**Kick-off: water-cooled servo motor**

Builders of packaging and printing machines want a compact servo motor for closed machine frames, where a fan would only heat the enclosure. The heat has to leave with the water. We plan 2,000 motors a year. This is a premium product: buyers pay for compactness and uptime, but they compare offers.

**Performance**
- 10 N m continuous at 3,000 rpm, 25 N m peak.
- 400 V class, from an inverter with a 600 V link that gives 9 A continuous and 25 A peak.
- Belt drive: 1,000 N at the middle of the shaft end, including a pulley of up to 5 kg. Bearing life at least 12,000 h at rated speed.
- Absolute position over at least 2,000 turns, 20 bits a turn or finer. Winding temperature reported to the drive.
- No holding brake. The drive switches the torque off.

**Interfaces**
- Flange IEC FF130: pilot 110 j6 x 3.5, four M8 socket-head screws on a 130 mm circle, put in from the motor's side.
- Plain shaft end 24 k6 x 50 with an M8 centre thread. Its shoulder lies in the mounting face, and pulleys run against it.
- Closed water circuit, 3 l/min, up to 6 bar, G1/4 ports.
- Signal cable with RJ45 plug, carrying the drive's digital link and 24 V.
- The power cable must be able to leave to the front, the rear or either side.

**Limits**
- 230 mm behind the mounting face, 155 mm wide, 210 mm high, without mating cables and hoses.
- 13 kg.
- IP65 with cables connected.
- The position sensor must come off and go back on site without opening the water circuit or realigning it.

Our works turns, mills, grinds, bends sheet, winds, paints and assembles. Suppliers cover castings, forgings, extrusions, pressings, plastics, rubber, heat treatment and electronics.

**Design reasoning**

**Load cases**

- Power: 10 N m x 314 rad/s = 3.1 kW.
- Belt: the pull acts 25 mm before the mounting face. With bearing centres at 21.5 and 152 mm behind it, the rear bearing takes 1,000 x 46.5 / 130.5 = 356 N and the front one 1,356 N.
- Water: 6 bar in service. I set the leak test at 9 bar.

**Decisions**

1. **Put the water in four arms, not in a round jacket.** The M8 screws go in from behind, so each needs a 14 mm way along the body. On the 130 mm circle that leaves a radius of 58 mm. A 110 mm stator has a radius of 55, so 3 mm remains at the corners: enough for a wall, too little for a jacket. A jacket about 10 mm thick would shrink the stator to 96 mm. Torque goes roughly with diameter squared, so the 50 mm stack would grow to about 66 mm. It would fit, but costs a third more sheets and a large sealed sleeve. A cross-shaped body has room between the screws for eight lengthwise pipes and eight tie screws.

2. **Run the eight pipes in series.** Parallel paths could leave one pipe nearly still. Stainless pipes, 7 mm outside and 6 inside, are bonded into the aluminium housing and stand 5 mm into O-ring seats at each end. Four turns in the front shield and three in the rear join them; the last rear corner has the ports. At 3 l/min the speed is 50 cm³/s / 28.3 mm² = 1.8 m/s. The front turns pass only 1 mm from the tie-screw holes, so a stainless pipe of 4.5 mm bore lines each; the water runs there at 3.1 m/s.

3. **Wind coils on single teeth.** Twelve slots and ten poles give coils that stand only 10 mm out of the stack. Distributed coils cross over each other and need longer ends. Each coil has 55 turns of 0.8 mm wire, four in series per phase: 220 turns x 0.6 mWb x 5 pole pairs x 1.5 x √2 = 1.4 N m/A. At 7.6 A that is 10.6 N m, less about 0.3 N m of drag. With saturation, I estimate 25 N m at 21 A. The induced line voltage at 3,000 rpm peaks near 360 V, below the 600 V link. The winding's inductive drop comes on top and must be calculated, above all at 21 A.

4. **Accept a hot winding and cool it closely.** 7.6 A in 0.5 mm² is 15 A/mm², which is why water is needed. A phase has about 34 m of wire, 1.7 Ω hot, so copper loss is 3 x 7.6² x 1.7 = 290 W. That warms the water by 1.4 K. The housing is shrunk on 0.09 mm tight, for contact all round. Resin fills the winding. A Pt1000 sits in a slot.

5. **Glue magnets on the rotor and band them.** Twenty crowned magnets lie in two rows on a laminated core, under a 0.3 mm aramid band, with a 0.7 mm air gap. The cogging period is 360 / 60 = 6°. The rows stand 3° apart to cancel most of it. One sheet serves both: its poles are 1.5° off the keyway, and half the stack is turned over.

6. **Locate the shaft at the drive end.** A 6206 is clamped by the bearing cap. A 6204 slides at the rear under a wave spring, so heat cannot load the pair. With a rating of 19.5 kN, the front bearing lasts (19.5 / 1.356)³ million turns, about 16,500 h. The C45 shaft sees 25 N m / 1,357 mm³ = 18 MPa of bending at the 24 mm shoulder, plus 9 MPa of shear at peak torque. The circlip groove sees 17 MPa of bending. Even a notch factor of 4 gives at most about 75 MPa at either place, against some 200 MPa of fatigue strength. The cap lies 1 mm behind the mounting face, with sunk screws, so a pulley on the shoulder clears it by 1 mm. The pilot stands 3.5 mm forward, so the pulley must be under 99 mm across there.

7. **Cast the shields in iron.** Aluminium would save mass, but 50 K of warming would open a 62 mm bearing seat by about 0.03 mm more than the steel ring grows. Iron stays with the ring. The mass limit allows it. The housing between them carries no bearing, so it is aluminium, which also conducts the heat.

8. **Make the position sensor a module.** A bought encoder (24 bits, 4,096 turns) has its own bearings and sits in the rear cover. A jaw coupling drives it. One wide and two narrow jaws let it mate in one position only, so the commutation angle survives removal. A hollow-shaft encoder clamped to the shaft would need realigning.

9. **Let the power connector swivel.** A bought angled connector turns by hand through 270° between stops, which reaches all four directions. A clamp holds the leads below it, and a loose spiral above takes up the turn. The signal socket has its own sealed block on the encoder cover, and sends the link, 24 V and temperature leads through one small board.

**Making, at 2,000 a year**

- Shields: sand cast, turned, milled, drilled in jigs, painted. A die for iron is out of the question, and cores form the insides.
- Housing: extruded with its tie holes, sawn, bored, drilled for the pipes.
- Sheets: stamped from 0.5 mm electrical sheet M330-50A, 100 each for stator and rotor. The model still lists DC01, which must be changed.
- Shaft and seal sleeve: turned and ground; the sleeve is hardened.
- Bearing cap: turned from cast-iron bar.
- Encoder cover, socket hood and socket cap: die cast in A380.
- Coil formers, board guard (PPS-GF40) and coupling spider (TPU): injection moulded.
- Slot liners, phase separators, gasket and lead clamp: die cut.
- Pipes and slot wedges: sawn. Balance discs and coupling hubs: turned. Socket base and rating plate: laser cut.
- Bought: bearings, seals, magnets, encoder, connectors, plugs, screws.

**Assembly**

1. Bond the stator stack, line and wind it, solder the ring-shaped wiring board, fit its guard, impregnate, test insulation.
2. Shrink the housing on at 150 °C. Bond in the pipes.
3. Build, band and balance the rotor. Bond the four short pipes into the front shield, and plug the water bores of both shields.
4. Stand the shaft on its own shoulder, lower the front shield over it, and press on the front bearing by its inner ring. Add circlip, seal sleeve and cap. Turn over and press on the rear bearing.
5. Guide the housing over the rotor, with the shaft held at both ends against the magnets' pull.
6. Fit the shaft's coupling hub, then the rear shield and eight M5 x 120 tie screws. Test the water at 9 bar.
7. Plug in the power harness, screw on the connector, then fit the encoder module.

For service, four M4 screws release the encoder module. Its leads have slack to unplug, and the water stays closed.

**Check against the brief**

| Target | Verdict |
|---|---|
| 10 N m continuous | Calculated at 7.6 A; winding temperature to be tested |
| 25 N m peak | Estimated at 21 A; to be tested |
| 600 V link, 9 A and 25 A | Calculated: 360 V induced, 7.6 A and 21 A; open until the inductive drop is added; to be tested |
| Bearing life 12,000 h at 1,000 N belt pull | Met, about 16,500 h |
| 2,000 turns, 20 bits | Met: 4,096 turns, 24 bits |
| Temperature report, no brake | Met |
| Flange, shaft, ports, RJ45 | Met in nominal size: pilot 110 x 3.5, 130 mm circle, shaft 24 x 50 with M8, G1/4; the j6 and k6 limits must go on the drawings; the M8 screw in line with the drain plug needs a ball-end key, tilted 5° |
| 230 mm behind the face | Met: 205.5, or 207 with the connector turned rearward |
| 155 wide, 210 high | Met: 137 and 187.5 |
| 13 kg | 11 to 11.5 kg estimated; to be weighed |
| 3 l/min, 6 bar | Pressure drop to be measured; leak test at 9 bar |
| IP65 | To be tested, both cables plugged in |
| Cable exit four ways | Met to the front and both sides; to the rear only with a coupling nut under 39 mm, which must clear the signal block; a larger nut needs a lower block; to be tested with the cable |
| Sensor off and on | Met for the same module; a new encoder needs its angle stored |
| Price | Not costed; due before release, at 2,000 a year |

**Trade-offs and open points**

- The water touches iron, so it needs a corrosion inhibitor. Open: buyers must be asked whether their circuits allow one.
- The power connector has an M32 x 1.5 thread. M23 and M40 cables do not fit. If buyers need those, the connector must change; I have yet to ask.
- The sheets' loss at 250 Hz is not calculated. Each 210 W warms the water by 1 K, and the loss must be calculated before release, then measured.
- Slot film of aramid-faced polyester, class F, limits the winding temperature, so the drive must act on the Pt1000. This film isn't in the model yet: plain PET is listed and must be replaced.
- Wiring board and guard are resin-bonded and change only with the stator.

design.py (build123d, millimetres) builds the pieces and their assembly, and ends with product, the parts list, where each made piece names the folder of its shop programs. Its other words: bodies: what moves as one, the first standing still; joins: how the copies of a body hold; joints: a tree, each at 0 in the pose drawn; holds_by: the pair that keeps a setting, or hand, or load; flexible: thin and springy; stops: copies that meet at the end of a range; cables: drawn only; order: each copy with the way it comes from, and how far; show: about six seconds of the product at work; stands: false if it is held, hung or bolted down; mounted: what a wall, door or bench holds; in_place: wound, tied or threaded where it sits; yearly: how many are made in a year; spec: the ratings, loads, sizes and flows of such a product; drives: what moves each axis; tools: tool points with their payload. Part 1 of 3:

FILE: design.py
"""Water-cooled synchronous servo motor, 63 mm frame: 10 N m at 3000 rpm, 12 slots, 10 poles, IP65.

Pieces on the shaft's line have Z along the shaft, toward the rear, and Y up. Stations (*_AT) count from the mounting face.
"""
import math
from collections import namedtuple
from functools import cache

from build123d import *


Corner = namedtuple("Corner", "kind size")
Drilling = namedtuple("Drilling", "d depth thread thread_depth mouth point reamed", defaults=(0, 0, 0.3, 140, False))
PITCH = {2.5: 0.45, 3: 0.5, 4: 0.7, 5: 0.8, 6: 1, 8: 1.25, 10: 1, 13.16: 1.337}
FLAT = 180


def rnd(radius):
    return Corner("round", radius)


def cham(length):
    return Corner("chamfer", length)


def tan(degrees):
    return math.tan(math.radians(degrees))


def polar(radius, degrees):
    return radius * math.cos(math.radians(degrees)), radius * math.sin(math.radians(degrees))


def spot(origin, outward):
    """The mouth of a hole."""
    return Plane(origin, z_dir=outward).location


def turned(points, degrees):
    c, s = polar(1, degrees)
    return [(x * c - y * s, x * s + y * c, *corner) for x, y, *corner in points]


def eightfold(along, out):
    return [(sx * a, sy * b) for sx, sy in ((1, 1), (-1, 1), (-1, -1), (1, -1)) for a, b in ((out, along), (along, out))[::sx * sy]]


FORWARD, REARWARD, UP, DOWN, NEAR, FAR = (0, 0, -1), (0, 0, 1), (0, 1, 0), (0, -1, 0), (-1, 0, 0), (1, 0, 0)
QUARTERS = (0, 90, 180, 270)
ON_FACE, UNDER_FACE = (Align.CENTER, Align.CENTER, Align.MIN), (Align.CENTER, Align.CENTER, Align.MAX)

# ---- Cross profile of the body
HALF, DRAFT = 63, 1
BAND, BAND_EDGE, BAND_RECESS = 22, 62.6, 0.5
ARM_TIP, ARM_EDGE, ARM_ROOT, GROOVE_R, EDGE_R = 38.7, 61.2, 39.2, 7, 1.5
HOUSING_AT, HOUSING_L, REAR_L = 70, 62, 39.5
REAR_AT = HOUSING_AT + HOUSING_L
COVER_AT = REAR_AT + REAR_L

# ---- O-ring grooves: 20% squeeze
CORD, GLAND_DEPTH, GLAND_W = 1.5, 1.2, 2

# ---- Flange, IEC 60072 FF130
PILOT_R, PILOT_H, MOUNT_R, MOUNT_D = 55, 3.5, 65, 9
FLANGE_T, FLANGE_CORNER_R, FLANGE_FLAT, FLANGE_CORNER_ANGLE, COLLAR_END = 9, 77.5, 26, 42.5, 12
RECESS_R, RECESS_FLOOR = 49.5, 4
STRIP_AT, STRIP_W, STRIP_FACE, BLEND_R, BLEND_END = 8.5, 3.5, 62.2, 2.5, 59
RELIEF_D, RELIEF_AT, RELIEF_W = 16, 8.5, 3
SCREW_WAY_D = 14  # passes the head of an ISO 4762 M8; past the drain's web it takes a ball-end key, tilted 5 degrees
MOUNT_ANGLES = [45 + a for a in QUARTERS]

# ---- Bearings 6206 and 6204: bore, outside, width
FRONT_BEARING, FRONT_BEARING_AT = (30, 62, 16), 13.5
REAR_BEARING, REAR_BEARING_AT = (20, 47, 14), 145
FRONT_SEAT_PLAY, REAR_SEAT_PLAY = 0.015, 0.03  # on the diameter: 62 H7, clamped; 47 F6, which still slides with the ring 20 K warmer
FRONT_SEAT_R, FRONT_SEAT_END = (FRONT_BEARING[1] + FRONT_SEAT_PLAY) / 2, FRONT_BEARING_AT + FRONT_BEARING[2]
REAR_SEAT_R, REAR_BEARING_END, SPRING_L = (REAR_BEARING[1] + REAR_SEAT_PLAY) / 2, REAR_BEARING_AT + REAR_BEARING[2], 2
FRONT_CLIP, REAR_CLIP = (28.6, 1.5, 3.5), (19, 1.2, 2.6)  # DIN 471: groove, thickness, width

# ---- Bearing cap and shaft seal
CAP_R, CAP_T, CAP_SCREW_R, CAP_SINK = 41, 8, 35, 4.2
CAP_AT = 1
CAP_NIP = 0.3  # under the flange, so that the spigot clamps the bearing's outer ring
CAP_SEAT, CAP_L = CAP_AT + CAP_T + CAP_NIP, FRONT_BEARING_AT - CAP_AT
SEAL, SEAL_AT = (35, 47, 7), CAP_AT + 1
CAP_GLAND = 9.2
SLEEVE_AT, SLEEVE_EDGE = CAP_AT + 0.5, 0.6
PULLER_GROOVE, PULLER_R = (7.7, 9.2), 16.7  # behind the seal
SLEEVE_L = FRONT_BEARING_AT - FRONT_CLIP[1] - SLEEVE_AT
SLIP, SPIGOT_PLAY, PRESS = 0.02, 0.035, 0.015  # on the radius
CAP_OUTSIDE = [(CAP_R, 0, cham(0.5)), (CAP_R, CAP_T, cham(0.5)), (FRONT_SEAT_R - SLIP, CAP_T), (FRONT_SEAT_R - SLIP, CAP_L, cham(0.4))]
CAP_INSIDE = [(27.5, CAP_L), (27.5, 10), (21, 10), (21, CAP_T), (SEAL[1] / 2, CAP_T), (SEAL[1] / 2, 1), (25.7, 0)]
CAP_SCREWS = [polar(CAP_SCREW_R, a) for a in QUARTERS]
CAP_HOLES = {
    "screw hole": (Drilling(4.5, CAP_T + 0.5, mouth=0), [spot((*p, 0), FORWARD) for p in CAP_SCREWS]),
    "counterbore": (Drilling(8, CAP_SINK, point=FLAT), [spot((*p, 0), FORWARD) for p in CAP_SCREWS]),
}

# ---- Stator
SLOTS, SHEET, SHEETS, STACK_AT = 12, 0.5, 100, 76
STACK_L = SHEET * SHEETS
STACK_END = STACK_AT + STACK_L
STATOR_R, BORE_R, TOOTH_W, SLOT_TOP, SLOT_FLOOR, SLOT_MOUTH, TIP_T, SLOT_CORNER_R = 55, 35, 9, 37.2, 47, 2.4, 1.1, 0.5
SLOT_ANGLE = 360 / SLOTS
TEETH = [90 + SLOT_ANGLE * (k + 0.5) for k in range(SLOTS)]
SHRINK = 0.045  # on the radius: the housing goes on at 150 C, and 0.014 is left with the whole motor 50 K warm
TOOTH_TIP = turned([(BORE_R + TIP_T, -SLOT_MOUTH / 2)], SLOT_ANGLE / 2)[0]
TIP_ANGLE = math.degrees(math.atan2(TOOTH_TIP[1] - TOOTH_W / 2, SLOT_TOP - TOOTH_TIP[0]))
LINER_T, LINER_R, LINER_LIP, LINER_LAP = 0.25, 0.35, 4, 2
WEDGE_W, WEDGE_TOP = 8, 37.7  # laps both lips: 3.7 of creepage from wire to iron
LINER_L = STACK_L + 2 * LINER_LAP
FORMER_R, FORMER_H, SADDLE_H, CHEEK_T, CHEEK_W, CHEEK_H = 50.5, 10, 3.2, 1.4, 13, 8
SADDLE_R = SADDLE_H - LINER_LAP
COIL_FROM, COIL_TO, COIL_GAP, COIL_PLAY = 37.6, 46.5, 0.9, 0.05  # the two gaps of a slot pass a 1.6 needle
PIN_R, PIN_D, PIN_DEPTH = 48.4, 1, 4
RING_BOARD_AT, RING_BOARD_R, RING_BOARD_BORE_R, BOARD_T = STACK_END + 12.5, 50.3, 38, 1.6
PIN_HOLE_D = PIN_D + 0.2
COIL_SIDE = COIL_GAP * math.cos(math.pi / SLOTS)  # from the slot's middle
SEPARATOR_T, SEPARATOR_W, SEPARATOR_L = 0.5, 10.3, 66
SLOT_MIDDLES = [a + SLOT_ANGLE / 2 for a in TEETH]
PHASE_SLOTS = SLOT_MIDDLES[1::2]  # two phases meet in these
SENSOR, SENSOR_SKIN, SENSOR_SLEEVE_L, SENSOR_R, SENSOR_SLOT = (2, 0.8, 10), 0.4, 14, 40.3, 4  # within one phase, in the coil pair at the star point
SENSOR_ANGLE, SENSOR_END = SLOT_MIDDLES[SENSOR_SLOT], STACK_END + 1
GUARD_AT, GUARD_WALL, GUARD_PLAY, GUARD_SKIRT, GUARD_INNER_SKIRT = RING_BOARD_AT + 4.7, 1.25, 0.15, 10, 5.5
GATE_FLAT, GATE_FLAT_DRAFT = 0.3, 0.6  # on the guard's rim, between two pins: the gate's vestige has 0.6 of room in the rear shield
FINGER_W, FINGER_T, FINGER_L, FINGER_AT, FINGER_DRAFT = 4.5, 1.8, 22, 36.7, 0.6
TAB_PITCH, TAB_H, HEADER, HEADER_AT, PHASE_PLUG, PHASE_PLUG_AT = 5, 8, (17, 12, 13), 36, (15, 19, 8), 38  # RAST 5
HEADER_PINS, HEADER_HOLE_D = {"U": (0, 46), "V": (-TAB_PITCH, 41.3), "W": (TAB_PITCH, 41.3)}, 1.6
DOWEL_D, DOWEL_L, DOWEL_MOUTH_R, NOTCH_R = 4, 12, 65.5, 52.2
DOWEL_HOLE = Drilling(DOWEL_D + 0.05, 13, mouth=0, point=118)
DOWEL = spot((*polar(DOWEL_MOUTH_R, TEETH[6]), STACK_AT + STACK_L / 2 - HOUSING_AT), (*polar(1, TEETH[6]), 0))  # in the housing's underside
STATOR_NOTCH = [(-STATOR_R - 1, DOWEL_D / 2 + 0.1, rnd(0.3)), (-STATOR_R - 1, -DOWEL_D / 2 - 0.1, rnd(0.3)), (-NOTCH_R, -DOWEL_D / 2 - 0.1, rnd(0.3)),
                (-NOTCH_R, DOWEL_D / 2 + 0.1, rnd(0.3))]

# ---- Rotor
POLES, CORE_FLAT, CORE_SEAT_R, MAGNET_W, MAGNET_T, CROWN_R, BAND_T = 10, 30, 16, 16.5, 4, 15, 0.3
ROW_L, ROW_SKEW = STACK_L / 2, 1.5
POCKET_W, POCKET_MOUTH, POCKET_H, POCKET_R = 17.3, 16.2, 1.2, 0.25  # undercut ribs clear the magnets' edges; their rounded noses place them within 0.07
WINDOW_FROM, WINDOW_TO, WINDOW_W = 21.5, 28, 8.5
KEY_W, KEY_DEPTH, KEYWAY_TOP = 6, 3.5, 18.8  # DIN 6885
DISC_R, DISC_T = 29, 3

# ---- Shaft: end 24 k6 x 50 to DIN 748, its shoulder in the mounting face to IEC 60072; centre hole DIN 332 DS M8
SHAFT_END_R, SHAFT_END_L, COLLAR_R, NECK_R, STUB_R, STUB_AT, STUB_L, STUB_FLAT = 12, 50, 19, 13, 3, 163.5, 5.5, 2.5
SHAFT_TIP, FRONT_JOURNAL_R, REAR_JOURNAL_R = -SHAFT_END_L, FRONT_BEARING[0] / 2 + 0.004, REAR_BEARING[0] / 2 + 0.004
COLLAR_END_AT, CORE_SEAT_END, SHOULDER_R = STACK_AT - DISC_T, STACK_END + DISC_T + 2, 0.6
SHAFT_FRONT = [(SHAFT_END_R, SHAFT_TIP, cham(1)), (SHAFT_END_R, 0, rnd(SHOULDER_R)), (FRONT_JOURNAL_R, 0, cham(0.5)),
               (FRONT_JOURNAL_R, FRONT_SEAT_END, rnd(SHOULDER_R)), (COLLAR_R, FRONT_SEAT_END, cham(0.5))]
SHAFT_REAR = [(COLLAR_R, COLLAR_END_AT, cham(0.5)), (CORE_SEAT_R, COLLAR_END_AT, rnd(SHOULDER_R)), (CORE_SEAT_R, CORE_SEAT_END, cham(1)),
              (NECK_R, CORE_SEAT_END, rnd(1)), (NECK_R, REAR_BEARING_AT, cham(0.3)), (REAR_JOURNAL_R, REAR_BEARING_AT, rnd(SHOULDER_R)),
              (REAR_JOURNAL_R, STUB_AT, cham(0.8)), (STUB_R - 0.01, STUB_AT, rnd(0.5)), (STUB_R - 0.01, STUB_AT + STUB_L, cham(0.4))]
CENTRE_HOLE = Drilling(6.8, 25, 8, 19, mouth=0)
CENTRE_CONE_D, CENTRE_CONE = 14, 60

# ---- Water circuit: eight pipes in series
PIPE_ALONG, PIPE_OUT, RISE = 31, 53, 25
PIPES = eightfold(PIPE_ALONG, PIPE_OUT)
PIPE_D, WATER_D, PIPE_PROUD = 7, 6, 5
PIPE_SEAT = Drilling(PIPE_D + 0.4, PIPE_PROUD + 0.5, mouth=0)
PIPE_GLAND = Drilling(PIPE_D + 2 * GLAND_DEPTH, GLAND_W + 0.4, mouth=0.5, point=FLAT)  # the mouth is 0.4 wider than the O-ring
PLUG_D, PLUG_L, PLUG_WALL, PLUG_SINK = 8, 3, 0.75, 0.4  # DIN 443
DRAIN_RING = (10.2, 13.5, 1)  # DIN 7603
TIES, TIE_SINK, TIE_L, TIE_HOLE_D = eightfold(22, 55.8), 20, 120, 5.3
GUIDE, GUIDE_L, GUIDE_PROUD = (12, -58), 16, 8  # a dowel clocks each shield 3 before the pipes enter it
GUIDE_SEAT, GUIDE_HOLE = Drilling(DOWEL_D, GUIDE_L - GUIDE_PROUD + 0.7, reamed=True), Drilling(DOWEL_D + 0.1, GUIDE_PROUD + 1, mouth=0.5)

# ---- Front shield
RIB_AT, RIB_TOP, RIB_R, RIB_FOOT, RIB_BASE, RIB_BLEND_R = 48.5, 67.5, 7, 16, 61, 14
RIB_PLUG = 61
RIB_BORE, RIB_BORE_D, CROSS_BORE_L = 62, 4.5, 59.5
CROSS_PIPE_D, CROSS_PIPE_L = 5, 55  # carries the water past the two tie holes
CHAMBER_L = ARM_TIP - CROSS_PIPE_L / 2  # behind the plug; the cross bore starts on its flat floor
RIB_CROWN = 0.7  # draft on the upper and lower rib
AXIS_H = RIB_TOP + RIB_CROWN
PAD_AT, PAD_L, PAD_H, PAD_TOP = 46, 34.5, 29.5, 67.7
PLATE_L, PLATE_H, PLATE_T, STUD_PITCH, STUD_D = 32.5, 26.5, 0.5, 23, 2
EYE_AT, EYE_HEIGHT, EYE_FACE, EYE_FACE_D = 25, 30.5, 61.2, 18
FRONT_SPIGOT_R, SPIGOT_BORE_R, SPIGOT_GLAND = 54, 51, 2
FRONT_WALL_END, FRONT_ROOM_R, FRONT_HUB_END, FRONT_SHOULDER_R, FRONT_ROOM_END = 14.5, 52.5, 33.5, 28, 60
FRONT_ROOM = [(35.5, FRONT_HUB_END, rnd(2)), (39, FRONT_WALL_END + 10, rnd(4)), (39.5, FRONT_WALL_END, rnd(3)), (FRONT_ROOM_R, FRONT_WALL_END, rnd(3)),
              (FRONT_ROOM_R, FRONT_ROOM_END - 3), (SPIGOT_BORE_R, FRONT_ROOM_END)]
FRONT_BORE = [(RECESS_R, -PILOT_H, cham(0.4)), (RECESS_R, RECESS_FLOOR, rnd(1)), (CAP_R + 0.2, RECESS_FLOOR, cham(0.3)), (CAP_R + 0.2, CAP_SEAT),
              (FRONT_SEAT_R, CAP_SEAT, cham(0.8)), (FRONT_SEAT_R, FRONT_SEAT_END), (FRONT_SHOULDER_R, FRONT_SEAT_END), (FRONT_SHOULDER_R, FRONT_HUB_END)]
RIB_MOUTHS = [Rot(Z=a) * spot((ARM_TIP, RIB_PLUG, RIB_AT), FAR) for a in QUARTERS]
CHAMBER_FLOORS = [Rot(Z=a) * spot((ARM_TIP - CHAMBER_L, RIB_BORE, RIB_AT), FAR) for a in QUARTERS]
EYES = [spot((s * EYE_FACE, EYE_HEIGHT, EYE_AT), (s, 0, 0)) for s in (-1, 1)]
STUDS = [spot((-PAD_TOP, 0, PAD_AT + s * STUD_PITCH / 2), NEAR) for s in (-1, 1)]
FRONT_HOLES = {
    "mounting hole": (Drilling(MOUNT_D, FLANGE_T + 1.5, mouth=0.5), [spot((*polar(MOUNT_R, a), 0), FORWARD) for a in MOUNT_ANGLES]),
    "tie counterbore": (Drilling(9, TIE_SINK, mouth=0, point=FLAT), [spot((*p, 0), FORWARD) for p in TIES]),
    "tie hole": (Drilling(TIE_HOLE_D, HOUSING_AT - TIE_SINK + 0.5), [spot((*p, HOUSING_AT), REARWARD) for p in TIES]),
    "cap thread": (Drilling(3.3, 12.5, 4, 10), [spot((*p, CAP_SEAT), FORWARD) for p in CAP_SCREWS]),
    "dowel hole": (GUIDE_HOLE, [spot((*GUIDE, HOUSING_AT), REARWARD)]),
    "pipe seat": (PIPE_SEAT, [spot((*p, HOUSING_AT), REARWARD) for p in PIPES]),
    "pipe gland": (PIPE_GLAND, [spot((*p, HOUSING_AT), REARWARD) for p in PIPES]),
    "plug seat": (Drilling(PLUG_D, CHAMBER_L, point=FLAT, reamed=True), RIB_MOUTHS),
    "cross bore": (Drilling(CROSS_PIPE_D + 0.1, CROSS_BORE_L, mouth=0, point=118), CHAMBER_FLOORS),
    "rising bore": (Drilling(RIB_BORE_D, 20, mouth=0, point=118),  # from the floor of each pipe seat to an end of the cross pipe
                    [Rot(Z=a) * spot((s * PIPE_ALONG, PIPE_OUT, HOUSING_AT - PIPE_PROUD + 0.3), (0, -tan(RISE), 1)) for a in QUARTERS for s in (-1, 1)]),
    "lifting thread": (Drilling(5, 13, 6, 10), EYES),
    "stud hole": (Drilling(STUD_D, 5, mouth=0), STUDS),
}

# ---- Stator housing
HOUSING_STEP, SEAM = STACK_AT - HOUSING_AT, 0.4
HOUSING_BORE = [(FRONT_SPIGOT_R, 0, cham(0.8)), (FRONT_SPIGOT_R, HOUSING_STEP), (STATOR_R, HOUSING_STEP), (STATOR_R, HOUSING_L, cham(0.8))]
PIPE_HOLE_D = PIPE_D + 0.2
HOUSING_HOLES = {"dowel seat": (GUIDE_SEAT, [spot((*GUIDE, 0), FORWARD), spot((*GUIDE, HOUSING_L), REARWARD)])}

# ---- Rear shield, from its joint face
REAR_SPIGOT_L, SEAT_PAD_R, SEAT_PAD_H = 5.5, 51.5, 0.5
REAR_HUB_AT, REAR_WALL_AT, REAR_SHOULDER_R = 12, 29.5, 19.5
REAR_SEAT_END = REAR_BEARING_END + SPRING_L - REAR_AT
COVER_PILOT_R, COVER_PILOT_L, COVER_GLAND = 40, 4, -3
REAR_FLOOR = REAR_L - COVER_PILOT_L - 0.5
POWER_AT, POWER_PAD, POWER_HOLE_D, POWER_SCREW_PITCH = 18.5, 67, 21, 28
CLAMP_D, CLAMP_T, CLAMP_GRIP = 23, 4, 0.6
REAR_SIDE = [(22, POWER_PAD + 2), (31, 62.4, rnd(6)), (39, 61.6, rnd(2.5)), (39.5, 47.2, rnd(3)), (47.2, 39.5, rnd(3)), (61.6, 39, rnd(2.5)),
             (62.6, 27.5, rnd(6)), (66.5, 15, rnd(6)), (62.6, 10.5, rnd(3)), (62.6, -13.5, rnd(3)), (66.6, -21.5, rnd(8)), (62.4, -30, rnd(3)),
             (61.6, -39, rnd(2.5)), (47.2, -39.5, rnd(3)), (39.5, -47.2, rnd(3)), (39, -61.6, rnd(2.5)), (20, -HALF, rnd(30))]
WEB_FACE, WEB_W, WEB_L = 71, 29, 30.5
REAR_BORE_R, REAR_CAST_R = 52, 49.5
REAR_ROOM = [(REAR_BORE_R, 11.5), (REAR_CAST_R, 14), (REAR_CAST_R - 0.2, 18, rnd(3)), (41, REAR_WALL_AT, rnd(3)), (29, REAR_WALL_AT, rnd(3)), (28.3, REAR_HUB_AT, rnd(1.5))]
REAR_BORE = [(REAR_SEAT_R, REAR_HUB_AT, cham(0.8)), (REAR_SEAT_R, REAR_SEAT_END), (REAR_SHOULDER_R, REAR_SEAT_END), (REAR_SHOULDER_R, REAR_FLOOR)]
EARTH_BOSS, EARTH_BOSS_D, EARTH_BOSS_H = (-57, -23), 15, 6
EARTH_INSIDE, EARTH_SEAT, EARTH_STOCK = (0, 35.5), 27, 1.5  # under the lead way
EARTH_TAB, EARTH_PLUG, EARTH_PLUG_AT = (6.3, 14.5, 0.8), (7.5, 16, 2.8), 6.5  # DIN 46244
SENSOR_WAY_R, SENSOR_WAY_D = 35, 9  # passes the sensor's coupler
PORTS, PORT_BOSS_D, PORT_FACE_D, PORT_FACE = [(51, -25.5), (25.5, -51)], 22, 23, REAR_L - 0.2  # G1/4 to ISO 1179-1
UPPER_LINK_AT, UPPER_LINK_IN, LOWER_LINK_AT, DRAIN_SEAT = 32.5, 3.5, 19, 48.5
UPPER_MOUTHS = [spot((s * 59.9, 17.1, UPPER_LINK_AT), (s, -1, 0)) for s in (-1, 1)]
LOWER_MOUTH = Plane((-24, -58, LOWER_LINK_AT), x_dir=(-1, -1, 0), z_dir=(1, -1, 0)).location
LOWER_FACE_W, LOWER_FACE_RUN = 10, 14  # a spot face in the underside, square to the lower link and open to one side
DRAIN = spot((-DRAIN_SEAT, -DRAIN_SEAT, LOWER_LINK_AT), (-1, -1, 0))
POWER_SCREWS = [(a * POWER_SCREW_PITCH / 2, b * POWER_SCREW_PITCH / 2) for a, b in ((1, 1), (-1, 1), (-1, -1), (1, -1))]
COVER_SCREW_R, COVER_SCREW_ANGLES = 46.5, (40, 140, 220, 320)
COVER_SCREWS = [polar(COVER_SCREW_R, a) for a in COVER_SCREW_ANGLES]
REAR_HOLES = {
    "tie thread": (Drilling(4.2, 12.5, 5, 10), [spot((*p, 0), FORWARD) for p in TIES]),
    "water bore": (Drilling(WATER_D, LOWER_LINK_AT + 6.5, mouth=0), [spot((x, y, 0), FORWARD) for x, y in PIPES if y < 0]),
    "pipe seat": (PIPE_SEAT, [spot((*p, 0), FORWARD) for p in PIPES]),
    "pipe gland": (PIPE_GLAND, [spot((*p, 0), FORWARD) for p in PIPES]),
    "dowel hole": (GUIDE_HOLE, [spot((*GUIDE, 0), FORWARD)]),
    "earth seat": (Drilling(9, EARTH_STOCK, mouth=0, point=FLAT), [spot((*EARTH_INSIDE, EARTH_SEAT - EARTH_STOCK), FORWARD)]),
    "earth thread": (Drilling(3.3, 11, 4, 9.5, mouth=0), [spot((*EARTH_INSIDE, REAR_FLOOR), REARWARD)]),
    "sensor way": (Drilling(SENSOR_WAY_D, 8.5, mouth=0), [spot((*polar(SENSOR_WAY_R, SENSOR_ANGLE), REAR_FLOOR), REARWARD)]),
    "cover thread": (Drilling(3.3, 11.5, 4, 9.2), [spot((*p, REAR_L), REARWARD) for p in COVER_SCREWS]),
    "port face": (Drilling(PORT_FACE_D, REAR_L - PORT_FACE, mouth=0, point=FLAT), [spot((*p, REAR_L), REARWARD) for p in PORTS]),
    "water port": (Drilling(11.8, 18, 13.16, 12), [spot((*p, PORT_FACE), REARWARD) for p in PORTS]),
    "outer earth thread": (Drilling(4.2, 12.5, 5, 10), [spot((*EARTH_BOSS, REAR_L - SEAT_PAD_H + EARTH_BOSS_H), REARWARD)]),
    "lead way": (Drilling(POWER_HOLE_D, 29, mouth=0, point=FLAT), [spot((0, POWER_PAD, POWER_AT), UP)]),
    "clamp seat": (Drilling(CLAMP_D, CLAMP_T, mouth=0, point=FLAT), [spot((0, POWER_PAD, POWER_AT), UP)]),
    "connector thread": (Drilling(2.5, 9, 3, 7), [spot((a, POWER_PAD, POWER_AT + b), UP) for a, b in POWER_SCREWS]),
    "slanted bore": (Drilling(WATER_D - 0.5, 30, mouth=0, point=118), [spot((x, y, 4), (math.copysign(UPPER_LINK_IN, x), UPPER_LINK_IN, 4 - UPPER_LINK_AT)) for x, y in PIPES if y > 0]),
    "plug seat": (Drilling(PLUG_D, PLUG_L + PLUG_SINK, mouth=0, point=FLAT), [*UPPER_MOUTHS, LOWER_MOUTH]),
    "upper link": (Drilling(WATER_D, 49, mouth=0), UPPER_MOUTHS),
    "lower link": (Drilling(WATER_D, 45.5, mouth=0), [LOWER_MOUTH]),
    "drain face": (Drilling(19, 2.5, mouth=0, point=FLAT), [DRAIN * Pos(Z=2.5)]),
    "drain thread": (Drilling(9, 10.5, 10, 8.6), [DRAIN]),
}

# ---- Encoder, coupling and cover
HUB_R, HUB_L, JAW_L, JAW_GAP, HUB_GAP, SPIDER_ARM = 9, 6, 5, 2, 5.5, 2.2
JAWS, JAW_ROOT_R, JAW_EDGE = [(45, 135), (180, 225), (315, 360)], 4, 0.4  # one wide jaw and two narrow ones: the hubs mate in one position only
HUB_SCREW = spot((0, HUB_R, HUB_L / 2), UP)
HUB_THREAD = Drilling(2.5, 8.5, 3, 7.3, mouth=0)
ENCODER_R, ENCODER_L, ENCODER_EAR_T, ENCODER_EARS, ENCODER_SEAT = 18.5, 17, 2, 24.5, 12.5
ENCODER_AT = COVER_AT + ENCODER_SEAT
COVER_L, COVER_WALL, COVER_FLANGE_R, COVER_FLANGE_T, COVER_EAR_D, CUP_OUTSIDE_R = 34, 3, 44, 4, 9, 22.5
CUP_R, CUP_CAST_R, CUP_END = ENCODER_R + 0.04, ENCODER_R - 1, ENCODER_SEAT + ENCODER_L + 0.5
COVER_OUTSIDE = [(COVER_PILOT_R - 0.2, COVER_FLANGE_T, rnd(1.5)), (COVER_PILOT_R - 0.6, ENCODER_SEAT + COVER_WALL, rnd(4)),
                 (CUP_OUTSIDE_R, ENCODER_SEAT + COVER_WALL, rnd(1.5)), (CUP_OUTSIDE_R - 0.8, COVER_L, rnd(4))]
COVER_ROOM = [(COVER_PILOT_R - COVER_WALL, -COVER_PILOT_L), (COVER_PILOT_R - COVER_WALL - 0.8, ENCODER_SEAT, rnd(1.5))]
CUP_BORE = [(CUP_R, ENCODER_SEAT, cham(0.5)), (CUP_R, CUP_END), (CUP_CAST_R + 0.04, CUP_END)]  # centres the encoder
CUP_FLOOR = [(CUP_CAST_R, COVER_L - COVER_WALL, rnd(0.8)), (0, COVER_L - COVER_WALL)]
NECK_W, NECK_L, NECK_TOP, NECK_FLOOR, NECK_SCREWS, NECK_FRONT_WALL = 54, 24, 48.5, 7, 23.5, 4
COUPLER, COUPLER_AT, SLACK_R = (4.2, 5, 10), 157, 33
COVER_HOLES = {
    "screw hole": (Drilling(4.5, COVER_FLANGE_T + 0.5), [spot((*p, 0), FORWARD) for p in COVER_SCREWS]),
    "encoder thread": (Drilling(2.5, 8.5, 3, 7), [spot((s * ENCODER_EARS, 0, ENCODER_SEAT), FORWARD) for s in (-1, 1)]),
    "neck thread": (Drilling(2.5, 10.5, 3, 8.5), [spot((s * NECK_SCREWS, NECK_TOP, 13.5), UP) for s in (-1, 1)]),
}

# ---- Signal block; its pieces have Z up and the socket toward -Y
BLOCK_AT, BLOCK_W, BLOCK_TOP, BASE_T, GASKET_T, GASKET_GAP = COVER_AT + 13.5, 24, 80, 4, 1.5, 1
BASE_AT = NECK_TOP
HOOD_AT = BASE_AT + BASE_T + GASKET_GAP
HOOD_H, HOOD_WALL, HOOD_FRONT, HOOD_STEP = BLOCK_TOP - HOOD_AT, 2, -53, -8
TAIL_H, TAIL_END, FOOT_T, BLOCK_END = 14, 19.5, 4, 28.5
FACE_T, LEDGE_FRONT, LEDGE_H, SHROUD, SHROUD_FRONT, SHROUD_WALL = 2, -59, 4.8, (19.5, 21), -65, 1.5
SOCKET_WINDOW, TONGUE_W = (16.4, 18), 13
PLUG_OPENING = (13.2, 11.6)  # passes an RJ45 plug, IEC 60603-7, with 0.75 a side
LEDGE_SCREWS = [(s * 4, -55.5) for s in (-1, 1)]
LEDGE_THREAD = Drilling(2.05, 5.4, 2.5, 4.7, mouth=0, point=118)
LEDGE_MOUTHS = [spot((*p, -GASKET_GAP), FORWARD) for p in LEDGE_SCREWS]
LEDGE_HOLE_D, LEDGE_SINK_D = 2.8, 5.6
LATCH_AT, LATCH_D = -61, 2.5
SPACER_L, SPACER_STUD, SPACERS, CABLE_WINDOW, CABLE_WINDOW_AT = 7, 8, (-NECK_SCREWS, 8), (13, 18), -6
NECK_HOLES = {-NECK_SCREWS: 3.1, NECK_SCREWS: 3.4}  # the close one places the base
BOARD_W, BOARD_FRONT, BOARD_END, JACK = 18, -49.8, 12, (15.2, 18, 13.5)
JACK_AT, JACK_PLAY, SHROUD_FLOOR_T, HOOD_SLIDE = -53.8, 0.4, 1, 4  # the jack's nose stands in a pocket of the cap
PEG_PITCH, PEG_AT = 11.43, JACK_AT + 7.62  # the jack's two pegs
BOARD_AT, ENCODER_PLUG_AT, SENSOR_PLUG_AT, PLUG_H = BASE_AT + BASE_T + SPACER_L, -10, -2, 6.3
SOCKET_H = BOARD_AT + BOARD_T + JACK[2] / 2 - HOOD_AT

# ---- Rotatable angled power connector; Z up, mouth toward -Y
FOOT_W, FOOT_H, SWIVEL_AT, COLUMN_R, SWIVEL_R, BARREL_H, BARREL_R, LID_AT = 34.5, 4.5, 13.5, 15.8, 13, 32.5, 16.5, 48
SHELL_AT, MOUTH_AT, SHELL_R, INSERT_R, INSERT_FROM, INSERT_TO, CONTACT_FROM = 36, 56, 16, 14.5, 30, 41, 26  # coupling thread M32 x 1.5
FOOT_SEAT, ELBOW_SEAM_AT = 3, -9
SWIVEL_RANGE, STOP_AT, STOP_ARC, STOP_H = (-180, 90), 80, 20, 2
POWER_PINS = {"PE": (0, 5.8), "U": (-5.8, 0), "V": (5.8, 0), "W": (0, -5.8)}
BRAKE_PINS = [(s * 6.7, 7) for s in (-1, 1)]
POWER_PIN_D, BRAKE_PIN_D = 3, 1.6
LEAD_D, LEAD_GRIP = 2.2, 0.2
LEAD_WAYS = {**{phase: (RING_BOARD_AT + BOARD_T + TAB_H - REAR_AT - POWER_AT, x) for phase, (x, _) in HEADER_PINS.items()}, "PE": (EARTH_SEAT - POWER_AT - 1, 0)}
SPIRAL_R, SPIRAL_AT, SPIRAL_PITCH = 8, 8, 11  # the leads' slack: the swivel winds it between R5.5 and R10


# ---- Sketches and features that several pieces share

def outline(points):
    """A closed outline; a point's third item rounds or chamfers its corner."""
    area = sum(a[0] * b[1] - b[0] * a[1] for a, b in zip(points, [*points[1:], points[0]]))
    with BuildSketch() as sketch:
        Polygon(*[p[:2] for p in points][::1 if area > 0 else -1], align=None)
        for x, y, corner in (p for p in points if len(p) == 3):
            vertex = min(sketch.vertices(), key=lambda v: math.hypot(v.X - x, v.Y - y))
            (fillet if corner.kind == "round" else chamfer)(vertex, corner.size)
    return sketch.sketch


def half_section(points):
    """The (radius, z) outline of a round shape."""
    return Plane.XZ * outline(points)


def ring_section(inner, outer, start, end, edge=0):
    corner = (cham(edge),) if edge else ()
    return half_section([(inner, start, *corner), (outer, start, *corner), (outer, end, *corner), (inner, end, *corner)])


def gland(bore_r, start):
    """An O-ring groove in a spigot."""
    return ring_section(bore_r - GLAND_DEPTH, bore_r + 0.5, start, start + GLAND_W)


def symmetric(half):
    return [*half, *[(-p[0], *p[1:]) for p in reversed(half) if p[0]]]


@cache
def drilled(hole, approach=0.5):
    """The room that a drill, its tap and its countersink clear, from Z = 0 down."""
    r, top = hole.d / 2, (hole.thread or hole.d) / 2
    mouth = [(top + hole.mouth, approach), (top + hole.mouth, 0), (top, -hole.mouth)] if hole.mouth else [(top, approach)]
    thread = [(top, -hole.thread_depth), (r, -hole.thread_depth)] if hole.thread else []
    tip = 0 if hole.point == FLAT else r / tan(hole.point / 2)
    with BuildPart() as room:
        revolve(half_section([(0, approach), *mouth, *thread, (r, -hole.depth), (0, -hole.depth - tip)]), Axis.Z)
    return room.part


def holes(table):
    return [place * drilled(hole, 15 if name == "plug seat" else 0.5) for name, (hole, places) in table.items() for place in places]


def cross_points(recessed=True):
    """Four crowned arms with a tool groove between each two; the side arms have a sunken band."""
    points = []
    for angle in QUARTERS:
        band = [(BAND - BAND_RECESS, BAND_EDGE - BAND_RECESS)] * recessed if angle % 180 else [(0, HALF)]
        arm = [(ARM_ROOT, ARM_ROOT, rnd(GROOVE_R)), *symmetric([(ARM_TIP, ARM_EDGE, rnd(EDGE_R)), (BAND, BAND_EDGE), *band])]
        c, s = (round(v) for v in polar(1, angle))
        points += [(x * c - y * s, x * s + y * c, *corner) for x, y, *corner in arm]
    return points


def cross_profile(recessed=True):
    return outline(cross_points(recessed))


def flange_outline():
    """Barrel-sided, with rounded corners."""
    fall = (HALF - BAND_EDGE) * FLANGE_FLAT / BAND
    low, high = polar(FLANGE_CORNER_R, FLANGE_CORNER_ANGLE), polar(FLANGE_CORNER_R, 90 - FLANGE_CORNER_ANGLE)
    with BuildSketch() as sketch:
        with BuildLine():
            side, top = Line((HALF, 0), (HALF - fall, FLANGE_FLAT)), Line((0, HALF), (FLANGE_FLAT, HALF - fall))
            TangentArc(side @ 1, low, tangent=side % 1)
            TangentArc(top @ 1, high, tangent=top % 1)
            ThreePointArc(low, polar(FLANGE_CORNER_R + 0.4, 45), high)
            mirror(about=Plane.YZ)
            mirror(about=Plane.XZ)
        make_face()
    return sketch.sketch


def rib_section():
    apex = RIB_TOP - RIB_R + RIB_R * math.sqrt(2)
    half = [(RIB_FOOT, STATOR_R), (RIB_FOOT, RIB_BASE), (apex - RIB_BASE, RIB_BASE, rnd(RIB_BLEND_R)), (0, apex, rnd(RIB_R))]
    return Plane((0, 0, RIB_AT), x_dir=REARWARD, z_dir=NEAR) * outline(symmetric(half))


@cache
def water_rib(crowned):
    """The swelling over a cross bore, blended into the upper arm."""
    with BuildPart() as rib:
        loft([Pos(x, 0 if x else RIB_CROWN * crowned) * rib_section() for x in (-ARM_TIP, *[0] * crowned, ARM_TIP)], ruled=True)
        fillet([e for e in rib.edges().filter_by(Plane.YZ) if e.center().Y > RIB_BASE - 1 and abs(e.center().X) > 1], EDGE_R)
    return rib.part


@cache
def flange_blend():
    """The fillet from a tool groove to the flange's back."""
    flank = ARM_ROOT + (ARM_TIP - ARM_ROOT) * (BLEND_END - ARM_ROOT) / (ARM_EDGE - ARM_ROOT)
    with BuildLine() as groove:
        FilletPolyline((flank, BLEND_END, FLANGE_T), (ARM_ROOT, ARM_ROOT, FLANGE_T), (BLEND_END, flank, FLANGE_T), radius=GROOVE_R)
    with BuildSketch(Plane(groove.line @ 0, x_dir=REARWARD, z_dir=-(groove.line % 0))) as section:
        with BuildLine():
            corner = Polyline((BLEND_R + 0.5, -0.1), (BLEND_R + 0.5, -1), (-1, -1), (-1, BLEND_R), (0.1, BLEND_R))
            RadiusArc(corner @ 0, corner @ 1, BLEND_R + 0.7)
        make_face()
    with BuildPart() as blend:
        sweep(section.sketch, groove.line)
    return blend.part


@cache
def flange_strips():
    """A narrow sunken flat on each side of the flange."""
    with BuildPart() as strips:
        with BuildSketch(*[Plane((s * STRIP_FACE, 0, STRIP_AT), x_dir=REARWARD, z_dir=(s, 0, 0)) for s in (-1, 1)]):
            Rectangle(STRIP_W, 2 * (BAND - 1))
        extrude(amount=1.5, taper=-20)
    return strips.part


@cache
def plate_pad():
    with BuildPart() as pad:
        with BuildSketch(Plane((-PAD_TOP, 0, PAD_AT), x_dir=REARWARD, z_dir=FAR)):
            RectangleRounded(PAD_L, PAD_H, 1)
        extrude(amount=7, taper=-2)
    return pad.part


@cache
def front_ribs():
    """Four ribs tie the bearing hub to the wall"""
    with BuildPart() as ribs:
        with BuildSketch(Plane.XY.offset(FRONT_WALL_END - 1)):
            with PolarLocations(45, 4, 45):
                Rectangle(19, 5.5)
        extrude(amount=12, taper=2)
    return ribs.part


# ---- Housing

def make_front_shield():
    with BuildPart() as shield:
        extrude(flange_outline(), COLLAR_END)
        for side in (-1, 1):  # the back falls away from the parting
            split(bisect_by=Plane((side * HALF, 0, FLANGE_T), z_dir=(-side * tan(DRAFT), 0, -1)))
        extrude(Plane.XY.offset(FLANGE_T) * cross_profile(recessed=False), COLLAR_END - FLANGE_T)
        extrude(Plane.XY.offset(COLLAR_END) * cross_profile(), HOUSING_AT - COLLAR_END)
        add([Rot(Z=a) * feature for a in QUARTERS for feature in (water_rib(a % 180 == 0), flange_blend())])
        add(flange_strips(), mode=Mode.SUBTRACT)
        add(plate_pad())
        revolve(half_section([(RECESS_R, 0), (RECESS_R, -PILOT_H), (PILOT_R, -PILOT_H, cham(1)), (PILOT_R, 0)]), Axis.Z)
        revolve(half_section([(SPIGOT_BORE_R, HOUSING_AT), (FRONT_SPIGOT_R - SPIGOT_PLAY, HOUSING_AT), (FRONT_SPIGOT_R - SPIGOT_PLAY, HOUSING_AT + REAR_SPIGOT_L, cham(0.5)),
                              (SPIGOT_BORE_R, HOUSING_AT + REAR_SPIGOT_L)]), Axis.Z)
        revolve(half_section([(0, -PILOT_H - 1), (RECESS_R + 1, -PILOT_H - 1), (RECESS_R + 1, -PILOT_H), *FRONT_BORE, *FRONT_ROOM,
                              (SPIGOT_BORE_R, STACK_AT), (0, STACK_AT)]), Axis.Z, mode=Mode.SUBTRACT)
        add(front_ribs())
        revolve(gland(FRONT_SPIGOT_R, HOUSING_AT + SPIGOT_GLAND), Axis.Z, mode=Mode.SUBTRACT)
        with BuildSketch(Plane.XY.offset(RELIEF_AT)):  # seats of the mounting screws' heads
            with PolarLocations(MOUNT_R + RELIEF_D / 2, 4, MOUNT_ANGLES[0]):
                SlotCenterToCenter(RELIEF_D, RELIEF_D)
        extrude(amount=RELIEF_W, mode=Mode.SUBTRACT)
        with Locations((0, 0, RELIEF_AT)), PolarLocations(MOUNT_R, 4, MOUNT_ANGLES[0]):
            Cylinder(SCREW_WAY_D / 2, HOUSING_AT - RELIEF_AT, align=ON_FACE, mode=Mode.SUBTRACT)
        with Locations(*EYES):  # seats of the lifting eyes
            Cylinder(EYE_FACE_D / 2, 3, align=ON_FACE, mode=Mode.SUBTRACT)
        add(holes(FRONT_HOLES), mode=Mode.SUBTRACT)
    return shield.part


def make_stator_housing():
    with BuildPart() as housing:
        extrude(cross_profile(), HOUSING_L)
        chamfer(housing.edges().filter_by(Plane.XY), SEAM)
        beyond = STATOR_R + 2
        revolve(half_section([(0, -1), (beyond, -1), (beyond, 0), *HOUSING_BORE, (beyond, HOUSING_L), (beyond, HOUSING_L + 1), (0, HOUSING_L + 1)]),
                Axis.Z, mode=Mode.SUBTRACT)
        with Locations(*TIES):
            Hole(TIE_HOLE_D / 2)
        with Locations(*PIPES):
            Hole(PIPE_HOLE_D / 2)
        add([DOWEL * drilled(DOWEL_HOLE), *holes(HOUSING_HOLES)], mode=Mode.SUBTRACT)
    return housing.part


def rear_body():
    """The rear shield's cast outside: connector pad, two swellings a side, the drain's web and the earth boss."""
    diagonal = Vector(polar(1, MOUNT_ANGLES[2]))
    with BuildPart() as web:
        with BuildSketch(Plane((0, 0, 0), x_dir=diagonal, z_dir=REARWARD)):
            with Locations((WEB_FACE, 0)):
                Rectangle(14, WEB_W, align=(Align.MAX, Align.CENTER))
        extrude(amount=WEB_L, taper=DRAFT)
        fillet(web.edges().group_by(Axis.Z)[-1].filter_by(Axis((0, 0, 0), diagonal)), 9)
    with BuildPart() as body:
        extrude(outline(symmetric(REAR_SIDE)), REAR_L - SEAT_PAD_H, taper=DRAFT)
        fillet(body.edges().group_by(Axis.Z)[-1], 1.2)
        add(web.part)
        with BuildSketch(Plane.XY.offset(REAR_L - SEAT_PAD_H - 2)):
            with Locations(EARTH_BOSS):
                Circle(EARTH_BOSS_D / 2)
        extrude(amount=EARTH_BOSS_H + 2, taper=2)
        fillet(body.edges().group_by(Axis.Z)[-1], 1.5)
    return body.part


def port_bosses(stock=0):
    with BuildPart() as bosses:
        with BuildSketch(Plane.XY.offset(REAR_L - 3)):
            with Locations(*PORTS):
                Circle(PORT_BOSS_D / 2 + 0.1)
        extrude(amount=3 + stock, taper=2)
    return bosses.part


def earth_pad():
    with BuildPart() as pad:
        with BuildSketch(Plane((*EARTH_INSIDE, EARTH_SEAT - EARTH_STOCK))):
            Rectangle(11, 20)
        extrude(amount=5, taper=-20)
    return pad.part


def make_rear_shield():
    with BuildPart() as shield:
        add([rear_body(), port_bosses()])
        split(bisect_by=Plane((0, POWER_PAD, 0), z_dir=DOWN))
        revolve(half_section([(0, -REAR_SPIGOT_L), (STATOR_R - SPIGOT_PLAY, -REAR_SPIGOT_L, cham(0.5)), (STATOR_R - SPIGOT_PLAY, 1), (SEAT_PAD_R, 1), (SEAT_PAD_R, REAR_L), (0, REAR_L)]), Axis.Z)
        revolve(half_section([(0, -REAR_SPIGOT_L), (REAR_BORE_R, -REAR_SPIGOT_L), *REAR_ROOM, *REAR_BORE, (COVER_PILOT_R, REAR_FLOOR),
                              (COVER_PILOT_R, REAR_L - 0.7), (COVER_PILOT_R + 0.7, REAR_L), (0, REAR_L)]), Axis.Z, mode=Mode.SUBTRACT)
        add(earth_pad())
        revolve(gland(STATOR_R, -SPIGOT_GLAND - GLAND_W), Axis.Z, mode=Mode.SUBTRACT)
        with BuildSketch(Plane(LOWER_MOUTH)):  # spot face of the lower plug
            with Locations((LOWER_FACE_RUN / 2, 0)):
                SlotCenterToCenter(LOWER_FACE_RUN, LOWER_FACE_W)
        extrude(amount=LOWER_FACE_RUN, mode=Mode.SUBTRACT)
        add(holes(REAR_HOLES), mode=Mode.SUBTRACT)
    return shield.part


def make_cooling_pipe():
    with BuildPart() as pipe:
        length = HOUSING_L + 2 * PIPE_PROUD
        revolve(half_section([(WATER_D / 2, 0), (PIPE_D / 2, 0, cham(0.25)), (PIPE_D / 2, length, cham(0.25)), (WATER_D / 2, length)]), Axis.Z)
    return pipe.part


def make_cross_pipe():
    with BuildPart() as pipe:
        revolve(ring_section(RIB_BORE_D / 2, CROSS_PIPE_D / 2, 0, CROSS_PIPE_L), Axis.Z)
    return pipe.part


def make_bearing_cap():
    with BuildPart() as cap:
        revolve(half_section(CAP_OUTSIDE + CAP_INSIDE), Axis.Z)
        revolve(gland(FRONT_SEAT_R, CAP_GLAND), Axis.Z, mode=Mode.SUBTRACT)
        add(holes(CAP_HOLES), mode=Mode.SUBTRACT)
    return cap.part


def make_rating_plate():
    with BuildPart() as plate:
        with BuildSketch():
            RectangleRounded(PLATE_L, PLATE_H, 1.5)
            with GridLocations(STUD_PITCH, 0, 2, 1):
                Circle(STUD_D / 2 + 0.1, mode=Mode.SUBTRACT)
        extrude(amount=PLATE_T)
    return plate.part


# ---- Stator; a tooth lies along X

def slot_side(points):
    """Points given on a tooth's flank, and their images on the next tooth's."""
    c, s = polar(1, SLOT_ANGLE)
    return list(points), [(x * c + y * s, x * s - y * c, *corner) for x, y, *corner in reversed(points)]


def slot_outline():
    mouth = turned([(BORE_R - 2, -SLOT_MOUTH / 2, rnd(0.5))], SLOT_ANGLE / 2)
    this, other = slot_side([*mouth, (*TOOTH_TIP, rnd(0.3)), (SLOT_TOP, TOOTH_W / 2, rnd(0.3)), (SLOT_FLOOR, TOOTH_W / 2, rnd(SLOT_CORNER_R))])
    return [*this, (SLOT_FLOOR, SLOT_FLOOR * tan(SLOT_ANGLE / 2), rnd(SLOT_CORNER_R)), *other]


def make_stator_lamination():
    slot, notch = outline(slot_outline()), outline(STATOR_NOTCH)
    with BuildPart() as sheet:
        with BuildSketch():
            Circle(STATOR_R + SHRINK)
            Circle(BORE_R, mode=Mode.SUBTRACT)
            add(notch, mode=Mode.SUBTRACT)
            with PolarLocations(0, SLOTS):
                add(slot, mode=Mode.SUBTRACT)
        extrude(amount=SHEET)
    return sheet.part


def make_slot_liner():
    """Lines the floor, both flanks and, with two lips, the tooth tips."""
    def skin(inset, radius):
        floor, flank = SLOT_FLOOR - inset, TOOTH_W / 2 + inset
        x, y = turned([(-LINER_LIP, inset)], -TIP_ANGLE)[0]
        this, other = slot_side([(SLOT_TOP + x, TOOTH_W / 2 + y), (SLOT_TOP + inset * tan(TIP_ANGLE / 2), flank, rnd(radius)), (floor, flank, rnd(radius))])
        return [*this, (floor, floor * tan(SLOT_ANGLE / 2), rnd(radius)), *other]

    with BuildPart() as liner:
        extrude(outline(skin(0, LINER_R + LINER_T) + skin(LINER_T, LINER_R)[::-1]), LINER_L)
    return liner.part


def wedge_outline():
    """With the slot along X; its two bevels lie on the liner's lips."""
    slope = 90 - TIP_ANGLE - SLOT_ANGLE / 2
    under = BORE_R + TIP_T + LINER_T / math.cos(math.radians(slope))
    return turned(symmetric([(SLOT_MOUTH / 2, under), (WEDGE_W / 2, under + (WEDGE_W - SLOT_MOUTH) / 2 * tan(slope)), (WEDGE_W / 2, WEDGE_TOP)]), -90)


def make_slot_wedge():
    with BuildPart() as wedge:
        extrude(outline(wedge_outline()), LINER_L)
    return wedge.part


def make_phase_separator():
    with BuildPart() as separator:
        with BuildSketch():
            RectangleRounded(SEPARATOR_W, SEPARATOR_L, 1)
        extrude(amount=SEPARATOR_T)
    return separator.part

def make_coil_former():
    """A ring with a saddle and an inner cheek over each tooth's end; the liners lap over it."""
    with BuildPart() as tooth:
        flank, start = TOOTH_W / 2, SLOT_TOP - CHEEK_T / 2
        extrude(Plane.YZ.offset(start) * outline(symmetric([(flank, 0), (flank - 0.1, SADDLE_H, rnd(SADDLE_R))])), SLOT_FLOOR + 0.5 - start)
        wing = SLOT_TOP - (CHEEK_W / 2 - flank) / tan(TIP_ANGLE)  # follows the tooth's tip, behind the liner's lip
        cheek = symmetric([(flank - 1, SLOT_TOP - CHEEK_T), (CHEEK_W / 2, wing - CHEEK_T), (CHEEK_W / 2, wing), (flank, SLOT_TOP)])
        extrude(outline(turned(cheek, -90)), CHEEK_H, taper=1)
    with BuildPart() as former:
        with BuildSketch():
            Circle(FORMER_R)
        extrude(amount=FORMER_H, taper=1)
        with BuildSketch(Plane.XY.offset(FORMER_H)):
            RegularPolygon(SLOT_FLOOR + FORMER_H * tan(1), SLOTS, major_radius=False, rotation=SLOT_ANGLE / 2)
        extrude(amount=-FORMER_H, taper=1, mode=Mode.SUBTRACT)
        with PolarLocations(0, SLOTS):
            add(tooth.part)
        with Locations((0, 0, FORMER_H)), PolarLocations(PIN_R, SLOTS):
            Hole(PIN_D / 2 + 0.06, PIN_DEPTH)
    return former.part


def make_coil():
    """55 turns round one tooth, drawn as their bundle"""
    inside_w, inside_l = TOOTH_W + 2 * (LINER_T + COIL_PLAY), STACK_L + 2 * SADDLE_H
    with BuildPart() as coil:
        for out in (COIL_FROM, COIL_TO):
            build = out * tan(SLOT_ANGLE / 2) - COIL_GAP - inside_w / 2
            with BuildSketch(Plane.YZ.offset(out)):
                RectangleRounded(inside_w + 2 * build, inside_l + 2 * build, SADDLE_R + build)
        loft(ruled=True)
        with BuildSketch(Plane.YZ):
            RectangleRounded(inside_w, inside_l, SADDLE_R)
        extrude(amount=STATOR_R, mode=Mode.SUBTRACT)
    return coil.part


def make_terminal_pin():
    collar, r = RING_BOARD_AT - STACK_END - FORMER_H, PIN_D / 2
    with BuildPart() as pin:
        revolve(half_section([(0, -PIN_DEPTH), (r, -PIN_DEPTH, cham(0.2)), (r, collar - 0.5), (0.9, collar - 0.5), (0.9, collar), (r, collar),
                              (r, collar + 3, cham(0.2)), (0, collar + 3)]), Axis.Z)
    return pin.part


def make_wiring_board():
    with BuildPart() as board:
        revolve(ring_section(RING_BOARD_BORE_R, RING_BOARD_R, 0, BOARD_T), Axis.Z)
        with Locations(*[polar(PIN_R, a) for a in TEETH]):
            Hole(PIN_HOLE_D / 2)
        with Locations(*HEADER_PINS.values()):
            Hole(HEADER_HOLE_D / 2)
    return board.part


def make_board_guard():
    """Covers the wiring board and its pins. The header clocks it, and its finger carries the sensor's coupler through the rear shield."""
    outer, inner, seat, lean = RING_BOARD_R + GUARD_PLAY, RING_BOARD_BORE_R - GUARD_PLAY, RING_BOARD_AT + BOARD_T - GUARD_AT, 0.1
    with BuildPart() as guard:
        revolve(half_section([(outer + GUARD_WALL, 0), (outer + GUARD_WALL - lean, -GUARD_SKIRT), (outer + lean, -GUARD_SKIRT, cham(0.3)), (outer, -GUARD_WALL, rnd(0.4)),
                              (inner + 0.9, -GUARD_WALL, rnd(0.4)), (inner + 0.8, seat), (inner, seat), (inner - lean, -GUARD_INNER_SKIRT),
                              (inner - GUARD_WALL + lean, -GUARD_INNER_SKIRT), (inner - GUARD_WALL, 0)]), Axis.Z)
        with BuildSketch():
            with Locations((0, HEADER_AT + HEADER[1] + GUARD_PLAY)):
                Rectangle(HEADER[0] + 2 * GUARD_PLAY, 2 * HEADER[1], align=(Align.CENTER, Align.MAX))
        extrude(amount=-GUARD_SKIRT, taper=-1, mode=Mode.SUBTRACT)
        with BuildSketch():  # flat for the gate
            with Locations((0, GATE_FLAT - outer - GUARD_WALL)):
                Rectangle(outer, GUARD_WALL, align=(Align.CENTER, Align.MAX))
        extrude(amount=-GUARD_SKIRT, taper=-GATE_FLAT_DRAFT, mode=Mode.SUBTRACT)
        with BuildSketch():
            with PolarLocations(FINGER_AT + FINGER_T / 2, 1, SENSOR_ANGLE):
                Rectangle(FINGER_T, FINGER_W)
        extrude(amount=FINGER_L, taper=FINGER_DRAFT)
    return guard.part


def make_lead_clamp():
    """Shut in between the rear shield and the connector, it grips the four leads, so that swivelling twists only their free length."""
    with BuildPart() as clamp:
        Cylinder((CLAMP_D + CLAMP_GRIP) / 2, CLAMP_T, align=ON_FACE)
        with Locations(*LEAD_WAYS.values()):
            Hole((LEAD_D - LEAD_GRIP) / 2)
    return clamp.part


def make_temperature_sensor():
    with BuildPart() as sensor:
        Box(*SENSOR, align=ON_FACE)
    return sensor.part


def make_sensor_sleeve():
    """Two layers, closed at the tip; they run on over the leads to the coupler."""
    with BuildPart() as sleeve:
        with BuildSketch(Plane.XY.offset(-1)):
            RectangleRounded(SENSOR[0] + 2 * SENSOR_SKIN, SENSOR[1] + 2 * SENSOR_SKIN, SENSOR_SKIN)
        extrude(amount=SENSOR_SLEEVE_L + 1)
        Box(*SENSOR[:2], SENSOR_SLEEVE_L, align=ON_FACE, mode=Mode.SUBTRACT)
    return sleeve.part


# ---- Rotor

def make_shaft():
    with BuildPart() as shaft:
        revolve(half_section([(0, SHAFT_TIP + CENTRE_CONE_D / 2 / tan(CENTRE_CONE / 2)), (CENTRE_CONE_D / 2, SHAFT_TIP), *SHAFT_FRONT, *SHAFT_REAR, (0, STUB_AT + STUB_L)]), Axis.Z)
        add(spot((0, 0, SHAFT_TIP), FORWARD) * drilled(CENTRE_HOLE), mode=Mode.SUBTRACT)
        revolve(ring_section(FRONT_CLIP[0] / 2, COLLAR_R, FRONT_BEARING_AT - FRONT_CLIP[1] - 0.1, FRONT_BEARING_AT), Axis.Z, mode=Mode.SUBTRACT)
        revolve(ring_section(REAR_CLIP[0] / 2, COLLAR_R, REAR_BEARING_END, REAR_BEARING_END + REAR_CLIP[1] + 0.1), Axis.Z, mode=Mode.SUBTRACT)
        with BuildSketch(Plane((0, CORE_SEAT_R - KEY_DEPTH, STACK_AT + ROW_L), x_dir=REARWARD, z_dir=UP)):
            SlotOverall(STACK_L, KEY_W)
        extrude(amount=KEY_W, mode=Mode.SUBTRACT)
        with Locations((0, STUB_FLAT, STUB_AT + 1)):  # flat for the hub's set screw
            Box(2 * STUB_R, 1, STUB_L, align=(Align.CENTER, Align.MIN, Align.MIN), mode=Mode.SUBTRACT)
    return shaft.part


def make_seal_sleeve():
    with BuildPart() as sleeve:
        revolve(ring_section(FRONT_JOURNAL_R - PRESS, SEAL[0] / 2, 0, SLEEVE_L, SLEEVE_EDGE), Axis.Z)
        revolve(ring_section(PULLER_R, SEAL[0], *PULLER_GROOVE), Axis.Z, mode=Mode.SUBTRACT)
    return sleeve.part


ROTOR_WINDOW = symmetric([(WINDOW_W / 2, WINDOW_FROM, rnd(1.2)), (0, WINDOW_TO, rnd(1.2))])
MAGNET_POCKET = symmetric([(POCKET_MOUTH / 2, CORE_FLAT + POCKET_H, rnd(POCKET_R)), (POCKET_W / 2, CORE_FLAT, rnd(POCKET_R))])
ROTOR_RIM = [p for k in range(POLES) for p in turned(MAGNET_POCKET, ROW_SKEW + 360 / POLES * k)]
ROTOR_KEYWAY = symmetric([(KEY_W / 2 + SLIP, CORE_SEAT_R - 3, rnd(0.3)), (KEY_W / 2 + SLIP, KEYWAY_TOP, rnd(0.3))])


def make_rotor_lamination():
    """The poles stand ROW_SKEW off the keyway; the rear half of the stack is turned over."""
    rim, window, keyway = outline(ROTOR_RIM), outline(ROTOR_WINDOW), outline(ROTOR_KEYWAY)
    with BuildPart() as sheet:
        with BuildSketch():
            add(rim)
            Circle(CORE_SEAT_R + SLIP, mode=Mode.SUBTRACT)
            add(keyway, mode=Mode.SUBTRACT)
            with PolarLocations(0, POLES, ROW_SKEW):
                add(window, mode=Mode.SUBTRACT)
        extrude(amount=SHEET)
    return sheet.part


def make_balance_disc():
    with BuildPart() as disc:
        revolve(ring_section(CORE_SEAT_R - PRESS, DISC_R, 0, DISC_T, SHOULDER_R), Axis.Z)
    return disc.part


def make_magnet():
    with BuildPart() as magnet:
        with BuildSketch():
            with Locations((0, CORE_FLAT + MAGNET_T - CROWN_R)):
                Circle(CROWN_R)
            with Locations((0, CORE_FLAT + MAGNET_T)):
                Rectangle(MAGNET_W, 2 * MAGNET_T, mode=Mode.INTERSECT)
        extrude(amount=ROW_L)
    return magnet.part


def make_rotor_band():
    """Filament lies on each crown and spans straight to the next."""
    def hull(over):
        corner_r = CORE_FLAT + MAGNET_T - CROWN_R + (CROWN_R + over) / math.cos(math.pi / POLES)
        return outline([(*polar(corner_r, 90 + 360 / POLES * k), rnd(CROWN_R + over)) for k in range(POLES)])

    with BuildPart() as band:
        extrude(hull(BAND_T), ROW_L)
        extrude(hull(0), ROW_L, mode=Mode.SUBTRACT)
    return band.part


def make_key():
    with BuildPart() as key:
        with BuildSketch(Plane((0, 0, 0), x_dir=REARWARD, z_dir=UP)):
            SlotOverall(STACK_L, KEY_W)
        extrude(amount=KEY_W)
    return key.part


def jaw_corner(start, end, gap):
    """Where the flanks of two neighbouring arms meet."""
    return polar(gap / 2 / math.sin(math.radians(end - start) / 2), (start + end) / 2)


def jaw_outline(start, end, reach=1.5 * HUB_R):
    return [*turned([(reach, JAW_GAP / 2)], start), jaw_corner(start, end, JAW_GAP), *turned([(reach, -JAW_GAP / 2)], end)]


def spider_star(arm_w, reach):
    """An arm on each side of each jaw."""
    angles, points = [a for jaw in JAWS for a in jaw], []
    for angle, following in zip(angles, [*angles[1:], angles[0] + 360]):
        points += [*turned([(reach, -arm_w / 2, rnd(0.4)), (reach, arm_w / 2, rnd(0.4))], angle), jaw_corner(angle, following, arm_w)]
    return outline(points)
